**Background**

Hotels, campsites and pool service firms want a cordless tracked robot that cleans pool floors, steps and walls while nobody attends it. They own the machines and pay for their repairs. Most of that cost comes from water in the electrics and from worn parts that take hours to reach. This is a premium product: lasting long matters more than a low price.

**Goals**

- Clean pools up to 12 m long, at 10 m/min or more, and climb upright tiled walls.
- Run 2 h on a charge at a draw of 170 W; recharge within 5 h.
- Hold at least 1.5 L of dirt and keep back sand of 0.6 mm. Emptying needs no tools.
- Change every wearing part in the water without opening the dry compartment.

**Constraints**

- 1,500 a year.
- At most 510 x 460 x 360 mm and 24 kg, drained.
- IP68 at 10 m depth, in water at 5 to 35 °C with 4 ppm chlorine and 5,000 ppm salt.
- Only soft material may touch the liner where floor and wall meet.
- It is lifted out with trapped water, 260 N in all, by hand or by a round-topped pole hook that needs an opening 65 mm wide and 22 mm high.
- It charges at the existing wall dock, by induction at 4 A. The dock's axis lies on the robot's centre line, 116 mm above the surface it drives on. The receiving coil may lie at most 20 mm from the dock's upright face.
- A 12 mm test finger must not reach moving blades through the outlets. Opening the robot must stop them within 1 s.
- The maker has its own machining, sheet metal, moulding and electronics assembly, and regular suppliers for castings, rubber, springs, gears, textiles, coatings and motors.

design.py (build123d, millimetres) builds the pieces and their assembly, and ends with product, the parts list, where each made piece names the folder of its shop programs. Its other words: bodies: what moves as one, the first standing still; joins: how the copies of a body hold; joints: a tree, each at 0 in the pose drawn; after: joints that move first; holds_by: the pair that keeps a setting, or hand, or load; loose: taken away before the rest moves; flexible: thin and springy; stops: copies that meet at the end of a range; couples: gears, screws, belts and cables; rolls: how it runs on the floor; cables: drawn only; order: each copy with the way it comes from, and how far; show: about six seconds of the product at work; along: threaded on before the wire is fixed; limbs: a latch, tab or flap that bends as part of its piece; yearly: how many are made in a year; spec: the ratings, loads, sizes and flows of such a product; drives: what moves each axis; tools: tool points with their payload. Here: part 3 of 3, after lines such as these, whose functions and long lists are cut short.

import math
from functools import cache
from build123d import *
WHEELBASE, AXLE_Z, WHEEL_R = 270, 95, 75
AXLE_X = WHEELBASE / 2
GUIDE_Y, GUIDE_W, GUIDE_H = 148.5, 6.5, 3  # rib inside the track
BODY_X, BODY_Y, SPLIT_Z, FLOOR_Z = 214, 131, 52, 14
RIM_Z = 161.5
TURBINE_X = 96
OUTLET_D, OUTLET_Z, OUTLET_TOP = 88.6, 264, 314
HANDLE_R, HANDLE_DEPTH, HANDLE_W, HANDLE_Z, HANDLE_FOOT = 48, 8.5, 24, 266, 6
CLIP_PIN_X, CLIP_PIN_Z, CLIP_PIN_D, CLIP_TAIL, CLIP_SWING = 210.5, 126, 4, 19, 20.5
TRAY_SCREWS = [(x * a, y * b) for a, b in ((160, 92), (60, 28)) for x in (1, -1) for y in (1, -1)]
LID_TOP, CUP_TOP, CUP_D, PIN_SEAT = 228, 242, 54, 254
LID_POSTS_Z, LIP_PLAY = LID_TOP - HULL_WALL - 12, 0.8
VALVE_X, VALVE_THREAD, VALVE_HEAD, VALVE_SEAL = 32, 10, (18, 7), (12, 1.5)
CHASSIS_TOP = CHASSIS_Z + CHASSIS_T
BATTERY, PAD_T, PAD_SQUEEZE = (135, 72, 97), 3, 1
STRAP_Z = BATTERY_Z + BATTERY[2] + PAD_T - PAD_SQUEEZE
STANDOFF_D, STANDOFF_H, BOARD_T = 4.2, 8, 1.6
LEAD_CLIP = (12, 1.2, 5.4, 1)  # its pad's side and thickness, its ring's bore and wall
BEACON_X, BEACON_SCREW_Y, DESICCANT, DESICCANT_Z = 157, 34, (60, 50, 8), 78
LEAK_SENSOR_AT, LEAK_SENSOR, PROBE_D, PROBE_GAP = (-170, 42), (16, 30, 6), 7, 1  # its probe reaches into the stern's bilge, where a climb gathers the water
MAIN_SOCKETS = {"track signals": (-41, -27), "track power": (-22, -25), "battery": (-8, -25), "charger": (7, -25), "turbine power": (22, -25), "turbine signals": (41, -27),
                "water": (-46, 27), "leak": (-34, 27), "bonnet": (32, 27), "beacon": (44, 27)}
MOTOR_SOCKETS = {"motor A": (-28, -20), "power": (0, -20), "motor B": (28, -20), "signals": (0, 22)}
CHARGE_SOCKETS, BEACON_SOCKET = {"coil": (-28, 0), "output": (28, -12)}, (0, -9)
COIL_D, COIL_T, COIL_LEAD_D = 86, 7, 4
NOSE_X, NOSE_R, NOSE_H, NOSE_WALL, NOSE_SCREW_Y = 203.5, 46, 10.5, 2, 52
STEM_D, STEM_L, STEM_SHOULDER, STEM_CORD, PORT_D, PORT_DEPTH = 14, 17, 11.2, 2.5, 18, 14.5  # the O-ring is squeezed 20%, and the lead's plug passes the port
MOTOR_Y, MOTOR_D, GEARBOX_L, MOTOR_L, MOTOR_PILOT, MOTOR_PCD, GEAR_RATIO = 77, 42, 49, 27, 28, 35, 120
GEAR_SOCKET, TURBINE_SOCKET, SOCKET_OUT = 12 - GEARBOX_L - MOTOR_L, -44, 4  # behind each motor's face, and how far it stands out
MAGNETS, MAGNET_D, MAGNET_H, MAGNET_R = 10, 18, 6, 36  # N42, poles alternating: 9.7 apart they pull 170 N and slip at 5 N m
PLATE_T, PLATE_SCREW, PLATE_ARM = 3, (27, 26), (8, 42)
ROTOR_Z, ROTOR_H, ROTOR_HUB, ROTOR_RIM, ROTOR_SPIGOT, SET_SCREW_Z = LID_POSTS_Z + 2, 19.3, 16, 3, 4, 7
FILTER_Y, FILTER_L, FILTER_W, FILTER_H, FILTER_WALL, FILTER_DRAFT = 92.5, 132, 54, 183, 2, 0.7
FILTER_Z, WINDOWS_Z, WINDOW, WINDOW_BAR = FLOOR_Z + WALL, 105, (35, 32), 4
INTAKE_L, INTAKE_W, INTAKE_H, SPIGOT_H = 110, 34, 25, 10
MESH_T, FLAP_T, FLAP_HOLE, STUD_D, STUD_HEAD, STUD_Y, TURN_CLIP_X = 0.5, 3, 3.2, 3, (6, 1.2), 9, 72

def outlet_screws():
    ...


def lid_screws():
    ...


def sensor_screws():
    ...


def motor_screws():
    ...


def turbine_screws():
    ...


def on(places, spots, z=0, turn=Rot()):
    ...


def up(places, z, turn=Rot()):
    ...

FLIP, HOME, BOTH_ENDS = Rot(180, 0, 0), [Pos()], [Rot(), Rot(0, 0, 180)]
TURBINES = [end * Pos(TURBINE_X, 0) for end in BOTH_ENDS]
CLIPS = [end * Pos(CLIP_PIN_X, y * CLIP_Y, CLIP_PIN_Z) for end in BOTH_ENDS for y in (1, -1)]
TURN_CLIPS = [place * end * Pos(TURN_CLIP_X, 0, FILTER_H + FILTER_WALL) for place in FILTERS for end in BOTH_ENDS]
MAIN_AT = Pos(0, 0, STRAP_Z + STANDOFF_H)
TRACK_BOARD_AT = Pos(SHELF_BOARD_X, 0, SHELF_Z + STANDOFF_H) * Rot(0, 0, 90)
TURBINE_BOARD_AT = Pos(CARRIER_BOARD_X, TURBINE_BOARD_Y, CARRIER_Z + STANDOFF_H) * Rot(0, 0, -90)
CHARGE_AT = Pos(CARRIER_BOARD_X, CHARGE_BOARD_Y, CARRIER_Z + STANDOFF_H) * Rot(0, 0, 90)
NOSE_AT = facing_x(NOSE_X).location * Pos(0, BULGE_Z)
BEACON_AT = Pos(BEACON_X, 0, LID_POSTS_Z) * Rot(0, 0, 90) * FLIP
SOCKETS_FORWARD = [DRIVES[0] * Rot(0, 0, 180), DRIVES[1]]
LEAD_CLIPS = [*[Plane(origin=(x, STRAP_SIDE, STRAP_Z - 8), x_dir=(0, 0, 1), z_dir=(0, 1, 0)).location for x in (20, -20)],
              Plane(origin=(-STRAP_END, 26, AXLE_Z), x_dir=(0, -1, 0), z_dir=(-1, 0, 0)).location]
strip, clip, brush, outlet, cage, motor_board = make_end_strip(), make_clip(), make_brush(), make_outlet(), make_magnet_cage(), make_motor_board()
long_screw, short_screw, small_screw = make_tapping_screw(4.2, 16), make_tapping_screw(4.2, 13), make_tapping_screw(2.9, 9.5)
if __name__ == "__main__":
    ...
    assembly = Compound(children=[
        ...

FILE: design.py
        *[place * outlet for place in up(TURBINES, OUTLET_Z)],  # Outlet
        *[place * short_screw for place in on(HOME, outlet_screws(), OUTLET_Z, FLIP)],  # Outlet screw
    ])


# ---------------------------------------------------------------- product


def copies(name, first, last=None):
    return [f"{name}-{k}" for k in range(first, (last or first) + 1)]


def share(name, k, each):
    """The k-th lot of so many copies."""
    return copies(name, (k - 1) * each + 1, k * each)


def put(names, way=None, travel=40, **more):
    return {"put": [names] if isinstance(names, str) else names, **({"from": list(way), "travel": travel} if way else {}), **more}


def group(name, *steps):
    return {"group": name, "steps": list(steps)}


def made(name, material, finish, **more):
    return {name: {"folder": name.lower().replace(" ", "_"), "material": material, "finish": finish, **more}}


def tapped(spots, d, pitch, depth):
    return [{"male": False, "d": d, "pitch": pitch, "from": [x, y, 0], "to": [x, y, -depth]} for x, y in spots]


def stainless(size):
    return {"bought": size, "material": "stainless steel 316", "finish": "stainless steel"}


WHITE, BLUE, GREY, RED, BLACK = "#eef1f4 plastic", "#1168b0 plastic", "#8d8e93 plastic", "#c0281e plastic", "black plastic"
UP, DOWN, BONNET_LIFT, FILTER_LIFT, FLAP_ROOT, FLAP_SWING = (0, 0, 1), (0, 0, -1), 260, 160, 5, 50
SIDES = ((1, "left", (0, 1, 0), (0, -1, 0)), (2, "right", (0, -1, 0), (0, 1, 0)))  # number, name, outward, inward
ENDS = ((1, "front", (1, 0, 0), "Right hand propeller-1"), (2, "rear", (-1, 0, 0), "Left hand propeller-1"))
GEAR_MOTOR = f"brushless planetary gear motor 42 mm, 24 V 25 W, {GEAR_RATIO}:1, 25 rpm, 5 N m, Hall encoder"
TURBINE_MOTOR = "brushless motor 42 mm, 24 V 50 W, 2400 rpm, 0.2 N m, 2.7 A, front bearing for 100 N axial, Hall encoder"
MAGNET = {"material": "neodymium magnet", "finish": "nickel"}


def outlet_of(place):
    """Where a lead leaves a part, and the way it takes."""
    return place.position, place.z_axis.direction


def socket(board, spot):
    return outlet_of(board * Pos(*spot, BOARD_T))


def held(k, way):
    """Where a lead runs through a clip, and which way."""
    return (LEAD_CLIPS[k - 1] * Pos(0, 0, LEAD_CLIP[1] + LEAD_CLIP[2] / 2)).position, way


def lead(d, finish, start, *way, end):
    points = [Vector(start[0]), *[Vector(spot if len(spot) == 3 else spot[0]) for spot in way], Vector(end[0])]
    between = [(after - before).normalized() if len(spot) == 3 else Vector(spot[1]) for spot, before, after in zip(way, points, points[2:])]
    headings = [Vector(start[1]), *between, -Vector(end[1])]
    return {"d": d, "finish": finish, "through": [["hull", [round(v, 1) for v in point], [round(v, 2) for v in heading]] for point, heading in zip(points, headings)]}


MAIN = {name: socket(MAIN_AT, spot) for name, spot in MAIN_SOCKETS.items()}
TRACK_BOARD, TURBINE_BOARD = ({name: socket(board, spot) for name, spot in MOTOR_SOCKETS.items()} for board in (TRACK_BOARD_AT, TURBINE_BOARD_AT))
CHARGER = {name: socket(CHARGE_AT, spot) for name, spot in CHARGE_SOCKETS.items()}
GEAR_MOTORS = [outlet_of(place * Pos(MOTOR_D / 2 + SOCKET_OUT, 0, GEAR_SOCKET) * Rot(0, 90, 0)) for place in SOCKETS_FORWARD]
TURBINE_MOTORS = [outlet_of(place * Pos(0, -MOTOR_D / 2 - SOCKET_OUT, TURBINE_SOCKET) * Rot(90, 0, 0)) for place in up(TURBINES, LID_POSTS_Z - PLATE_T)]
POWER, PHASES, SIGNALS = "#b3261e rubber", "black rubber", "#9a9ca0 rubber"


def wheel_set(k):
    return [f"Wheel-{k}", f"Wheel bush-{k}", f"Wheel bush-{k + 4}", f"Wheel cover-{k}", *share("Cover screw", k, 3)]


def wet_rotor(k):
    return [*share("Wet magnet", k, MAGNETS), f"Backing ring-{k}", f"Potting-{k}"]


def dry_rotor(k):
    return [f"{name}-{k}" for name in ("Gear motor shaft", "Rotor hub", "Rotor disc", "Magnet cage", "Bearing inner ring", "Circlip")] + share("Disc screw", k, 4) + share("Dry magnet", k, MAGNETS)


def filter_set(k):
    return [f"Filter basket-{k}", f"Intake flap-{k}", *[copy for name in ("Side mesh", "Drag ring", "Turn clip washer", "Turn clip screw") for copy in share(name, k, 2)]]


def drive_steps(k, side, out, back):
    return group(f"{side} drive", put(f"Motor bracket-{k}"), put([f"Bearing outer ring-{k}", f"Bearing inner ring-{k}"], back, 20), put(f"Rotor hub-{k}", out, 25), put(f"Circlip-{k}", back, 15),
                 put([f"Gear motor-{k}", f"Gear motor shaft-{k}"], back, 30), put(share("Gear motor screw", k, 4), out), put(f"Rotor disc-{k}", out, 15), put(f"Magnet cage-{k}", out, 15),
                 put(share("Disc screw", k, 4), out, 20), put(share("Dry magnet", k, MAGNETS), out, 15))


def turbine_steps(k, end, out, propeller):
    return [
        group(f"{end} rotor", put(f"Turbine rotor-{k}"), put(f"Dry ring magnet-{k}", UP, 15)),
        group(f"{end} motor", put(f"Turbine plate-{k}"), put([f"Turbine motor-{k}", f"Turbine shaft-{k}"], DOWN), put(share("Turbine motor screw", k, 4), UP, 35), put(f"@{end} rotor", UP, 30), put(f"Set screw-{k}", out, 35),
              put(share("Heat block", k, 2), UP, 35), put(share("Block screw", k, 4), DOWN, 70), put(share("Ceiling pad", k, 2), UP, 25)),
        group(f"{end} propeller", put(propeller), put(f"Propeller bush-{k}", DOWN, 30), put(f"Propeller bush-{k + 2}", UP, 15), put(f"Wet ring magnet-{k}", DOWN, 15))]


def wheel_steps(k, out, back):
    rotor = [put(share("Wet magnet", k, MAGNETS), out, 65), put(f"Backing ring-{k}", out, 60), put(f"Potting-{k}", in_place="poured")] if k <= 2 else []
    return group(f"wheel {k}", put(f"Wheel-{k}"), *rotor, put(f"Wheel bush-{k}", back), put(f"Wheel bush-{k + 4}", out, 25))


def filter_steps(k, side):
    return [
        group(f"{side} filter lid", put(f"Filter lid-{k}"), put(f"Lid mesh-{k}", DOWN, 10)),
        group(f"{side} filter", put(f"Filter basket-{k}"), put(f"Intake flap-{k}", UP, 170), put(share("Side mesh", k, 2), UP, 170), put(f"@{side} filter lid", UP, 15),
              *[put(share(name, k, 2), UP, 55) for name in ("Turn clip", "Drag ring", "Turn clip washer", "Turn clip screw")])]


def turbines(turns):
    return {f"{end} turbine": 360 * turns for _, end, *_ in ENDS}


def flaps(angle):
    return {f"{side} flap {wing}": angle for _, side, *_ in SIDES for wing in (1, 2)}


def clip_steps(k):
    out = (1, 0, 0) if k <= 2 else (-1, 0, 0)
    return group(f"clip {k}", put(f"End strip-{k}"), put(f"Bonnet clip-{k}", out, 25), *[put(share("Clip spring", k + more, 2), out, 15) for more in (0, 4)], put(f"Clip pin-{k}", (0, 1, 0), 50))


product = {
    "name": "Tracked underwater pool cleaning robot",
    "yearly": 1500,
    "pieces": {
        **made("Hull", "PP-GF30", "dark grey plastic"), **made("Hull lid", "PP-GF30", "dark grey plastic"), **made("Lid gasket", "silicone", "#c8553a rubber"),
        **made("Bonnet", "ASA", WHITE), **made("Side panel", "ASA", WHITE), **made("End face", "ASA", WHITE), **made("Lower tray", "ASA", BLUE),
        **made("Handle", "PP-GF30", BLUE), **made("Outlet", "ASA", GREY), **made("Bonnet clip", "PP-GF30", BLUE), **made("End strip", "stainless steel 316", "stainless steel"),
        **made("Side float", "foam", "light grey foam"), **made("End float", "foam", "light grey foam"), **made("Brush strip", "rubber EPDM", "black rubber"),
        **made("Track", "rubber EPDM", "#7c7b7e rubber"), **made("Wheel", "ASA", BLUE), **made("Wheel cover", "ASA", BLUE),
        **made("Stub axle", "stainless steel 316", "stainless steel"), **made("Backing ring", "mild steel S235", "zinc steel"),
        **made("Chassis", "mild steel S235", "zinc steel"), **made("Trim ballast", "mild steel S235", "zinc steel"), **made("Heat block", "mild steel S235", "zinc steel"),
        **made("Magnet cage", "aluminium 5052-H32", "aluminium"), **made("Coil cup", "ASA", GREY),
        **made("Motor bracket", "aluminium 6061-T6", "aluminium"), **made("Rotor hub", "free-cutting steel 11SMnPb30", "blackened steel"), **made("Rotor disc", "mild steel S235", "zinc steel"),
        **made("Board shelf", "aluminium 5052-H32", "aluminium"), **made("Board carrier", "aluminium 5052-H32", "aluminium"), **made("Battery strap", "aluminium 5052-H32", "aluminium"),
        **made("Battery pad", "foam", "black foam"), **made("Turbine plate", "aluminium 5052-H32", "aluminium"), **made("Turbine rotor", "free-cutting steel 11SMnPb30", "blackened steel"),
        **made("Propeller pin", "stainless steel 316", "stainless steel"), **made("Right hand propeller", "PP-GF30", RED), **made("Left hand propeller", "PP-GF30", RED),
        **made("Filter basket", "PP", WHITE, set=True), **made("Filter lid", "PP", WHITE), **made("Turn clip", "acetal (POM)", BLUE), **made("Intake flap", "silicone", "white rubber"),
        **made("Side mesh", "fabric", "light grey fabric"), **made("Lid mesh", "fabric", "light grey fabric"),  # woven PP, 0.5 mesh
        **made("Main board", "FR4", "green"), **made("Motor board", "FR4", "green"), **made("Charge board", "FR4", "green"), **made("Beacon board", "FR4", "green"),
        "Gear motor": {"bought": GEAR_MOTOR, "material": "steel", "finish": "steel", "grams": 560, "threads": tapped(motor_screws(), 3, 0.5, 7)},
        "Gear motor shaft": {"bought": GEAR_MOTOR, "material": "steel C45", "finish": "steel", "grams": 13},
        "Turbine motor": {"bought": TURBINE_MOTOR, "material": "steel", "finish": "black paint", "grams": 440, "threads": tapped(turbine_screws(), 3, 0.5, 6)},
        "Turbine shaft": {"bought": TURBINE_MOTOR, "material": "steel C45", "finish": "steel", "grams": 9},
        "Battery": {"bought": "lithium-ion battery 25.9 V 17.5 Ah, 7S5P, with protection board, fuse and thermistor", "material": "plastic", "finish": "#2a62b8 plastic", "grams": 2100},
        "Charging coil": {"bought": "litz receiver coil on ferrite, 86 x 7, 24 uH 6 A", "material": "copper", "finish": "copper", "grams": 170},
        "Coil potting": {"bought": "epoxy potting resin", "material": "epoxy", "finish": BLACK, "grams": 22},
        **{name: {"bought": "self-adhesive ultra-soft silicone thermal gap pad 62 x 46 x 2.5, 3 W/mK", "material": "silicone", "finish": "#7fa6c9 rubber", "grams": 20} for name in ("Wall pad", "Ceiling pad")},
        "Thermal pad": {"bought": "self-adhesive soft silicone thermal gap pad 38 x 44 x 7, 3 W/mK", "material": "silicone", "finish": "#7fa6c9 rubber", "grams": 33},
        "Driver pad": {"bought": "self-adhesive soft silicone thermal gap pad 76 x 24 x 7, 3 W/mK", "material": "silicone", "finish": "#7fa6c9 rubber", "grams": 36},
        "Relief valve": {**stainless("pressure relief valve and leak test port M10, opens outward at 0.3 bar, stainless A4"), "grams": 17,
                         "threads": [{"male": True, "d": VALVE_THREAD, "pitch": 1.5, "from": [0, 0, 0], "to": [0, 0, -12]}]},
        "Valve nut": stainless("ISO4035 M10"), "Drain valve": {"bought": "silicone umbrella check valve 42, for a 3 mm seat", "material": "silicone", "finish": "black rubber", "grams": 1.9},
        **{name: {"bought": f"ORING {bore}x{cord}", "material": "silicone", "finish": "#c8553a rubber"} for name, (bore, cord) in (("Valve seal", VALVE_SEAL), ("Stem seal", (STEM_D, STEM_CORD)))},
        "Bonnet switch": {"bought": "reed switch in a flanged case, normally open, 10 to 15 AT, 100 V 0.5 A", "material": "plastic", "finish": BLACK, "grams": 8},
        "Bonnet magnet": {"bought": "ferrite disc magnet 12 x 6", "material": "ferrite", "finish": "dark grey paint", "grams": 3.3},
        "Thrust washer": {"bought": "lapped alumina thrust washer 6.1 x 12 x 1.5", "material": "alumina ceramic", "finish": "white plastic", "grams": 0.5},
        "Lead clip": {"bought": "self-adhesive nylon cable clip for 5 mm, pad 12 x 12", "material": "PA6", "finish": "white plastic", "grams": 0.3},
        "Water sensor": {"bought": "capacitive through-wall water sensor 3.3 V", "material": "plastic", "finish": BLACK, "grams": 16},
        "Leak sensor": {"bought": "self-adhesive leak sensor with a bilge probe, 3.3 V", "material": "plastic", "finish": BLACK, "grams": 5},
        "Desiccant": {"bought": "self-adhesive silica gel sachet 20 g", "material": "paper", "finish": "#d9b77c paint", "grams": 21},

        "Dry magnet": {"bought": "MAGNET 18x6"}, "Wet magnet": {"bought": "MAGNET 18x6"},
        "Dry ring magnet": {"bought": "eight-pole ring magnet 40 x 20 x 5, neodymium N42SH", **MAGNET, "grams": 35},
        "Wet ring magnet": {"bought": "eight-pole ring magnet with back iron, sealed in PP, 41 x 17 x 9", "material": "PP", "finish": BLACK, "grams": 55},
        "Potting": {"bought": "epoxy potting resin", "material": "epoxy", "finish": BLACK, "grams": 30},
        "Bearing outer ring": {"bought": "BEARING 6902"}, "Bearing inner ring": {"bought": "BEARING 6902"},
        "Wheel bush": {"bought": "flanged plain bush 12 x 14 x 15, flange 20, plastic", "material": "filled acetal (POM) with solid lubricant", "finish": "dark grey plastic", "grams": 1.1},
        "Propeller bush": {"bought": "flanged plain bush 6 x 8 x 10, flange 12, plastic, for running under water", "material": "carbon-filled PEEK", "finish": BLACK, "grams": 0.4},
        "Circlip": {"bought": "shaft circlip DIN 471 15 x 1, groove 14.3 x 1.1", "material": "spring steel", "finish": "blackened spring steel", "grams": 0.7},
        "E-clip": stainless("DIN6799 5"), "Clip pin": {**stainless("centre-grooved pin ISO 8742 4 x 45, stainless A4"), "grams": 4.5},
        "Clip spring": {**stainless("disc spring DIN 2093 B, 8 x 4.2 x 0.3, 108 N, stainless A4"), "grams": 0.09, "flexible": True},
        "Drag ring": {"bought": "ORING 5x1.5", "material": "rubber EPDM", "finish": "black rubber"}, "Turn clip washer": {**stainless("large washer ISO7093 M3, 9 x 0.8, stainless A4"), "grams": 0.35},
        "Axle washer": {**stainless("large washer ISO7093 M5, 15 x 1, stainless A4"), "grams": 1.2},
        **{f"{name} screw": stainless("TAPPING 4.2x16") for name in ("Lid", "Tray", "Strip", "Panel", "Cover")}, "Chassis screw": stainless("TAPPING 4.2x19"), "Handle screw": stainless("TAPPING 3.5x16"),
        **{f"{name} screw": stainless("TAPPING 4.2x13") for name in ("Plate", "Outlet", "Cup")},
        **{f"{name} screw": stainless("TAPPING 2.9x9.5") for name in ("Sensor", "Turn clip")},
        # These screws are set with medium thread locker
        "Axle screw": stainless("ISO7380 M5x10"),
        "Disc screw": {"bought": "ISO4762 M3x10"}, "Turbine motor screw": {"bought": "ISO4762 M3x8"}, "Gear motor screw": {"bought": "ISO4762 M3x20"},
        **{f"{name} screw": {"bought": "ISO4762 M4x8"} for name in ("Shelf", "Strap", "Block")}, "Bracket screw": {"bought": "ISO4762 M5x16"}, "Ballast screw": {"bought": "ISO4762 M5x20"},
        "Set screw": {"bought": "ISO4026 M4x5"}, "Board screw": {"bought": "ISO7045 M3x6"}, "Standoff": {"bought": "STANDOFF M3x8"},
    },
    "bodies": {
        "hull": ["Hull-1"],
        **{f"{side} dry rotor": dry_rotor(k) for k, side, *_ in SIDES},
        **{f"{side} drive wheel": wheel_set(k) + wet_rotor(k) for k, side, *_ in SIDES},
        **{f"{side} idler": wheel_set(k + 2) for k, side, *_ in SIDES},
        **{f"{end} dry rotor": [f"{name}-{k}" for name in ("Turbine shaft", "Turbine rotor", "Set screw", "Dry ring magnet")] for k, end, *_ in ENDS},
        **{f"{end} propeller": [propeller, f"Wet ring magnet-{k}", f"Propeller bush-{k}", f"Propeller bush-{k + 2}"] for k, end, _, propeller in ENDS},
        **{f"clip {k}": [f"Bonnet clip-{k}", f"Clip pin-{k}"] for k in range(1, 5)},
        "bonnet": ["Bonnet-1", "Bonnet magnet-1", "Handle-1", *copies("Handle screw", 1, 4), *copies("Outlet", 1, 2), *copies("Outlet screw", 1, 4)],
        **{f"{side} filter": filter_set(k) for k, side, *_ in SIDES},
        **{f"{side} filter lid": [f"Filter lid-{k}", f"Lid mesh-{k}"] for k, side, *_ in SIDES},
        **{f"turn clip {k}": [f"Turn clip-{k}"] for k in range(1, 5)},
    },
    "joins": [
        *[[f"Stub axle-{k}", "Hull-1", "press"] for k in range(1, 5)],
        *[[f"Clip pin-{k}", f"Bonnet clip-{k}", "press"] for k in range(1, 5)],
        *[[f"Wheel bush-{k + more}", f"Wheel-{k}", "press"] for k in range(1, 5) for more in (0, 4)],
        *[[copy, sheet, "press"] for k, sheet in enumerate(("Battery strap-1", "Board shelf-1", "Board carrier-1", "Board carrier-1"), 1) for copy in share("Standoff", k, 4)],  # self-clinching
        *[[copy, "Chassis-1", "glue"] for copy in ("Battery pad-1", "Leak sensor-1")],
        *[[copy, "Battery strap-1", "glue"] for copy in ("Battery pad-2", "Desiccant-1", *copies("Lead clip", 1, 3))],
        *[[copy, "Board carrier-1", "glue"] for copy in ("Thermal pad-1", "Driver pad-1", *copies("Wall pad", 1, 2))],
        *[[copy, "Coil potting-1", "glue"] for copy in ("Charging coil-1", "Coil cup-1")], ["End float-1", "End face-2", "glue"], ["Bonnet magnet-1", "Bonnet-1", "glue"],
        *[join for k in range(1, 5) for join in ([f"Ceiling pad-{k}", f"Heat block-{k}", "glue"], [f"Brush strip-{k}", "Lower tray-1", "snap"], [f"Drain valve-{k}", "Lower tray-1", "snap"])],
        *[join for k in (1, 2) for join in (
            [f"Bearing outer ring-{k}", f"Motor bracket-{k}", "press"], [f"Bearing inner ring-{k}", f"Rotor hub-{k}", "press"], [f"Circlip-{k}", f"Rotor hub-{k}", "snap"],
            *[[copy, f"Rotor disc-{k}", "glue"] for copy in share("Dry magnet", k, MAGNETS)],
            *[[copy, f"Wheel-{k}", "glue"] for copy in (*share("Wet magnet", k, MAGNETS), f"Potting-{k}")], [f"Backing ring-{k}", f"Potting-{k}", "glue"],
            [f"Side float-{k}", f"Side panel-{k}", "glue"],
            [f"Propeller pin-{k}", "Hull lid-1", "press"], [f"Thrust washer-{k}", f"Propeller pin-{k}", "glue"], [f"E-clip-{k}", f"Propeller pin-{k}", "snap"],
            [f"Dry ring magnet-{k}", f"Turbine rotor-{k}", "glue"],
            *[[copy, f"Filter basket-{k}", "weld"] for copy in share("Side mesh", k, 2)], [f"Lid mesh-{k}", f"Filter lid-{k}", "weld"], [f"Intake flap-{k}", f"Filter basket-{k}", "stake"])],
        *[[copy, propeller, how] for k, _, _, propeller in ENDS for copy, how in ((f"Wet ring magnet-{k}", "weld"), (f"Propeller bush-{k}", "press"), (f"Propeller bush-{k + 2}", "press"))],
    ],
    "joints": [
        *[{"name": f"{side} {name}", "type": "hinge", "on": "hull", "moves": f"{side} {body}", "at": [x * AXLE_X, out[1] * y, AXLE_Z], "axis": [0, 1, 0]}
          for _, side, out, _ in SIDES for name, body, x, y in (("drive", "drive wheel", -1, GUIDE_Y), ("rotor", "dry rotor", -1, MOTOR_Y), ("idler", "idler", 1, GUIDE_Y))],
        *[{"name": f"{end} {name}", "type": "hinge", "on": "hull", "moves": f"{end} {body}", "at": [out[0] * TURBINE_X, 0, z], "axis": [0, 0, -out[0]]}
          for _, end, out, _ in ENDS for name, body, z in (("turbine", "propeller", PIN_SEAT), ("rotor", "dry rotor", ROTOR_Z))],
        *[{"name": f"clip {k}", "type": "hinge", "on": "hull", "moves": f"clip {k}", "at": list(place.position), "axis": [0, 1 if k <= 2 else -1, 0], "range": [0, CLIP_SWING],
           "holds_by": [f"Clip spring-{2 * k}", f"Bonnet clip-{k}"]} for k, place in enumerate(CLIPS, 1)],
        {"name": "bonnet", "type": "slide", "on": "hull", "moves": "bonnet", "at": [0, 0, RIM_Z], "axis": [0, 0, 1], "range": [0, BONNET_LIFT], "loose": True, "after": {f"clip {k}": CLIP_SWING for k in range(1, 5)}},
        *[{"name": f"{side} filter", "type": "slide", "on": "hull", "moves": f"{side} filter", "at": [0, out[1] * FILTER_Y, FILTER_Z], "axis": [0, 0, 1], "range": [0, FILTER_LIFT], "loose": True, "after": {"bonnet": BONNET_LIFT}} for _, side, out, _ in SIDES],
        *[{"name": f"turn clip {k}", "type": "hinge", "on": "left filter" if k <= 2 else "right filter", "moves": f"turn clip {k}", "at": list(place.position), "axis": [0, 0, 1],
           "holds_by": [f"Drag ring-{k}", f"Turn clip-{k}"]} for k, place in enumerate(TURN_CLIPS, 1)],
        *[{"name": f"{side} filter lid", "type": "slide", "on": f"{side} filter", "moves": f"{side} filter lid", "at": [0, out[1] * FILTER_Y, FILTER_Z + FILTER_H], "axis": [0, 0, 1], "range": [0, 40], "loose": True,
           "after": {"bonnet": BONNET_LIFT, f"turn clip {2 * k - 1}": 90, f"turn clip {2 * k}": 90}} for k, side, out, _ in SIDES],
    ],
    "limbs": [{"name": f"{side} flap {wing}", "of": f"Intake flap-{k}", "box": [[min(way * FLAP_ROOT, way * INTAKE_L), -INTAKE_W, -1], [max(way * FLAP_ROOT, way * INTAKE_L), INTAKE_W, FLAP_T + 1]],
               "at": [out[1] * way * FLAP_ROOT, out[1] * FILTER_Y, FILTER_Z + INTAKE_H + FLAP_T], "axis": [0, -out[1] * way, 0], "range": [0, FLAP_SWING]}
              for k, side, out, _ in SIDES for wing, way in ((1, 1), (2, -1))],
    "stops": [{"joint": f"clip {k}", "at": CLIP_SWING, "between": [f"Bonnet clip-{k}", f"End strip-{k}"]} for k in range(1, 5)],
    "couples": [
        # Magnet couplings, without teeth: each dry rotor and its wet twin turn as one, with the hull's wall between them
        *[{"follows": f"{side} rotor", "drive": f"{side} drive", "ratio": 1, "between": [share("Dry magnet", k, MAGNETS)[0], share("Wet magnet", k, MAGNETS)[0]]} for k, side, *_ in SIDES],
        *[{"follows": f"{end} rotor", "drive": f"{end} turbine", "ratio": 1, "between": [f"Dry ring magnet-{k}", f"Wet ring magnet-{k}"]} for k, end, *_ in ENDS],
        *[{"follows": f"{side} idler", "drive": f"{side} drive", "between": [f"Wheel-{k + 2}", f"Wheel-{k}"], "belt": f"Track-{k}"} for k, side, *_ in SIDES]],
    "drives": [
        # Tracks: 25 rpm is 12 m/min. Up a wall each needs 0.8 N m, 1.3 with full filters; in a jam the current limit stops it at 4 N m, and the magnets slip at 5.
        # Turbines: each moves about 21 m3/h at 0.16 N m, four fifths of it through the filters; the jets (18 N) and the suction under the tray (14 N) press the robot down.
        # Under water it weighs 8 N, so its fins need a friction of at least 0.25 on a wall.
        *[{"joint": f"{side} drive", "by": [f"Gear motor-{k}", f"Gear motor shaft-{k}"], "rated": 3, "peak": 4, "speed": 150} for k, side, *_ in SIDES],
        *[{"joint": f"{end} turbine", "by": [f"Turbine motor-{k}", f"Turbine shaft-{k}"], "rated": 0.19, "peak": 0.2, "speed": 14400} for k, end, *_ in ENDS]],
    "tools": [{"on": f"Filter basket-{k}", "at": [0, out[1] * FILTER_Y, FILTER_Z + FILTER_H / 2], "payload_kg": 1} for k, _, out, _ in SIDES],  # a litre of wet dirt each
    "rolls": {"along": [1, 0, 0], "wheels": [[f"{side} drive", f"Wheel-{k}"] for k, side, *_ in SIDES]},  # the wheels run on their tracks, which go round with them
    # Battery rail, 25.9 V (29.4 full), 10 A fuse: battery -> main board; the charge board feeds it 4 A from the coil, and shorts the coil when it has enough.
    # Motor rail, 25.9 V 7.5 A, behind the main board's switch, which opens out of water, on a leak, a stall or a flat battery.
    #   The bonnet switch lies in that switch's gate drive: lifting the bonnet stops all four motors, whatever the controller does. There is no button outside.
    #   Motor board-1: left and right gear motors, which the controller limits to 1 A each. Motor board-2: front and rear turbine motors, limited to 2.7 A each.
    #   Each motor has one lead for its three phases and its Hall encoder, which takes 5 V 30 mA from its board; none has a brake.
    # The five leads to the lid are long enough to lift it 80 and unplug them.
    # Logic rail, 3.3 V 0.5 A, from the main board's converter: radio controller, inertial sensor, clock, beeper, beacon board, water and leak sensors.
    #   Pauses in the dock's field start or recall the robot. After an hour out of water it sleeps on 0.5 mA, until the dock wakes it.
    "cables": [
        lead(5, POWER, ((20, -BATTERY[1] / 2 - 2, STRAP_Z - 32), (0.8, -0.2, 0.56)), (46, -44, 134), (69, -28, 181), (19, -31, 201), end=MAIN["battery"]),
        lead(4, POWER, MAIN["track power"], (-42, -27, 192), (-96, -28, 196), (-124, -14, 180), end=TRACK_BOARD["power"]),
        lead(4, SIGNALS, MAIN["track signals"], (-60, -34, 180), (-110, -38, 184), (-158, -14, 176), end=TRACK_BOARD["signals"]),
        lead(4, POWER, MAIN["turbine power"], (44, -20, 194), (96, -30, 192), (122, -38, 150), end=TURBINE_BOARD["power"]),
        lead(4, SIGNALS, MAIN["turbine signals"], (60, -32, 176), (110, -46, 184), (161, -40, 150), end=TURBINE_BOARD["signals"]),
        lead(5, PHASES, TRACK_BOARD["motor B"], (-110, 27, 154), (-82, 22, 138), (-93, 16, 104), end=GEAR_MOTORS[0]),
        lead(5, PHASES, TRACK_BOARD["motor A"], (-110, -27, 154), (-82, -22, 138), (-93, -16, 104), end=GEAR_MOTORS[1]),
        lead(5, PHASES, TURBINE_BOARD["motor B"], (135, -70, 114), (160, -78, 160), (140, -84, 192), (104, -64, 179), end=TURBINE_MOTORS[0]),
        lead(5, PHASES, TURBINE_BOARD["motor A"], (98, 12, 104), (70, 38, 121), held(1, (-1, 0, 0)), held(2, (-1, 0, 0)),
             (-62, 42, 144), (-94, 58, 125), (-112, 78, 145), (-112, 62, 171), end=TURBINE_MOTORS[1]),
        lead(COIL_LEAD_D, POWER, outlet_of(NOSE_AT * Pos(0, 0, NOSE_WALL + 3) * FLIP), outlet_of(NOSE_AT * Pos(0, 0, -STEM_L - 8) * FLIP), (152, 12, 104), end=CHARGER["coil"]),
        lead(4, POWER, CHARGER["output"], (134, 66, 130), (122, 44, 178), (92, 34, 196), (50, 16, 200), (14, -14, 180), end=MAIN["charger"]),
        lead(4, SIGNALS, MAIN["beacon"], (68, 31, 178), (105, 50, 170), (133, 58, 167), (155, 32, 166), end=socket(BEACON_AT, BEACON_SOCKET)),
        lead(2.5, SIGNALS, MAIN["bonnet"], (14, 30, 182), (-24, 26, 176), (-42, 10, 180), (-18, 2, 188), end=((0, 4, LID_POSTS_Z - 2), DOWN)),
        lead(2.5, SIGNALS, MAIN["water"], (-62, 28, 180), (-104, 35, 184), (-134, 60, 190), (-162, 40, 181), end=((-BEACON_X, 8, LID_POSTS_Z - 2), DOWN)),
        lead(2.5, SIGNALS, MAIN["leak"], (-49, 31, 169), (-71, 29, 150), held(3, DOWN), (-83, 28, 74), (-125, 38, 55),
             end=((LEAK_SENSOR_AT[0] + LEAK_SENSOR[0] / 2, LEAK_SENSOR_AT[1], CHASSIS_TOP + LEAK_SENSOR[2] / 2), (1, 0, 0))),
    ],
    "order": [
        *[drive_steps(*side) for side in SIDES],
        group("chassis", put("Chassis-1"), put(["Battery pad-1", "Leak sensor-1"], UP, 25), put("@left drive", UP, 20), put("@right drive", UP, 20), put(copies("Bracket screw", 1, 4), DOWN, 20)),
        group("strap", put("Battery strap-1"), put(share("Standoff", 1, 4), DOWN, 110), put("Battery pad-2", DOWN, 110), put(copies("Lead clip", 1, 2), (0, 1, 0), 15), put("Lead clip-3", (-1, 0, 0), 30),
              put("Desiccant-1", (1, 0, 0), 30), put("Main board-1", UP, 10), put(share("Board screw", 1, 4), UP, 15)),
        group("shelf", put("Board shelf-1"), put(share("Standoff", 2, 4), DOWN, 15), put("Motor board-1", UP, 10), put(share("Board screw", 2, 4), UP, 15)),
        group("carrier", put("Board carrier-1"), put(copies("Standoff", 9, 16), DOWN, 15), put(copies("Wall pad", 1, 2), (1, 0, 0), 15), put(["Thermal pad-1", "Driver pad-1"], UP, 90),
              put(["Motor board-2", "Charge board-1"], UP, 90), put(copies("Board screw", 9, 16), UP, 90)),
        group("coil", put("Coil cup-1"), put("Charging coil-1", (1, 0, 0), 15), put("Coil potting-1", in_place="poured"), put("Stem seal-1", (-1, 0, 0), 15)),
        *[step for end in ENDS for step in turbine_steps(*end)],
        group("valve", put("Relief valve-1"), put("Valve seal-1", DOWN, 20)),
        group("lid", put("Hull lid-1"), put(copies("Propeller pin", 1, 2), UP, 20), put(copies("Thrust washer", 1, 2), UP, 45), put("@valve", UP, 40), put("Valve nut-1", DOWN, 80),
              put("@front motor", DOWN, 100), put("@rear motor", DOWN, 100), put(copies("Plate screw", 1, 8), DOWN, 80),
              put(["Beacon board-1", "Water sensor-1", "Bonnet switch-1"], DOWN, 80), put(copies("Sensor screw", 1, len(sensor_screws())), DOWN, 80)),
        *[clip_steps(k) for k in range(1, 5)],
        *[group(f"{side} panel", put(f"Side panel-{k}"), put(f"Side float-{k}", back, 80)) for k, side, _, back in SIDES],
        group("rear face", put("End face-2"), put("End float-1", (1, 0, 0), 35)),
        *[wheel_steps(k + more, out, back) for more in (0, 2) for k, _, out, back in SIDES],
        *[step for k, side, *_ in SIDES for step in filter_steps(k, side)],
        group("bonnet", put("Bonnet-1"), put("Handle-1", UP, 20), put(copies("Handle screw", 1, 4), DOWN, 130), put("Bonnet magnet-1", DOWN, 80),
              put(copies("Outlet", 1, 2), DOWN, 160), put(copies("Outlet screw", 1, 4), DOWN, 130)),
        put("Hull-1"),
        *[put([f"Stub axle-{k}", f"Stub axle-{k + 2}"], out, 25) for k, _, out, _ in SIDES],
        put("@chassis", UP, 130), put(copies("Chassis screw", 1, 6), UP, 130), put("@shelf", UP), put(copies("Shelf screw", 1, 4), UP, 45),
        put("Trim ballast-1", UP, 120), put("@carrier", path=[[-2, 0, 0], [0, 0, 110]]), put(copies("Ballast screw", 1, 2), UP, 125),
        put("@coil", (1, 0, 0), 25), put(copies("Cup screw", 1, 2), (1, 0, 0), 25),
        put("Battery-1", UP, 120), put("@strap", UP, 120), put(copies("Strap screw", 1, 4), UP, 125),
        *[step for k, side, out, _ in SIDES for step in (put(f"@{side} panel", out, 90), put(share("Panel screw", k, 4), out, 75))],
        put("Lower tray-1", DOWN, 50), put(copies("Tray screw", 1, len(TRAY_SCREWS)), DOWN),
        *[step for k, _, out, _ in SIDES for step in (
            put(f"@wheel {k}", out, 80), put(f"@wheel {k + 2}", out, 80),
            put([f"Axle washer-{k}", f"Axle washer-{k + 2}"], out, 20), put([f"Axle screw-{k}", f"Axle screw-{k + 2}"], out, 30), put(f"Track-{k}", out, 70),
            put([f"Wheel cover-{k}", f"Wheel cover-{k + 2}"], out, 60), put(share("Cover screw", k, 3) + share("Cover screw", k + 2, 3), out, 50))],
        put(copies("Brush strip", 1, 4), DOWN, 25), put(copies("Drain valve", 1, 4), DOWN, 25),
        # The lid goes on and comes off with the running gear in place; the shut hull is leak tested through its valve
        put("Lid gasket-1", UP, 45), put("@lid", UP, 50), put(copies("Lid screw", 1, len(lid_screws())), UP, 120),
        *[step for k, end, out, _ in ENDS for step in (put(f"@{end} propeller", UP, 55), put(f"E-clip-{k}", (-out[0], 0, 0), 30))],
        put("@left filter", UP, 230), put("@right filter", UP, 230),
        put("@bonnet", UP, 140),
        *[step for (k, _, out, _), face in zip(ENDS, ("End face-1", "@rear face")) for step in (
            put(face, out), *[put(f"@clip {j}", path=[[0, 0, 1.5], [40 * out[0], 0, 0]]) for j in (2 * k - 1, 2 * k)], put(share("Strip screw", k, 4), out))],
    ],
    "show": [
        {"move": {**turbines(2), **flaps(FLAP_SWING)}, "seconds": 0.7},
        {"move": {"roll": 360, **turbines(8)}, "seconds": 2, "steady": True},
        {"move": {"roll": 120, **turbines(12)}, "seconds": 1.4, "steady": True},
        {"move": {**flaps(0), **{f"clip {k}": CLIP_SWING for k in range(1, 5)}}, "seconds": 0.4},
        {"move": {"bonnet": BONNET_LIFT}, "seconds": 0.9},
        {"move": {"left filter": FILTER_LIFT, "right filter": FILTER_LIFT}, "seconds": 0.8}],
    "spec": {"size": [460, 410, 320], "grams": 21000, "volts": 25.9, "watts": 170, "run_hours": 2, "ip": 68, "depth_m": 10,
             "flows": [{"of": "water", "bar": 0.05, "in": [20, FILTER_Y, FLOOR_Z + 5], "out": [TURBINE_X, 28, OUTLET_TOP - 10], "open": flaps(FLAP_SWING), "bore": 8}],
             "loads": [{"on": "Handle-1", "newtons": 260, "way": [0, 0, 1], "at": [0, 0, HANDLE_Z + HANDLE_FOOT + HANDLE_R]}, {"in": "Hull-1", "bar": 1}, {"in": "Hull lid-1", "bar": 1}]},  # lifted out full of water; 10 m deep
}
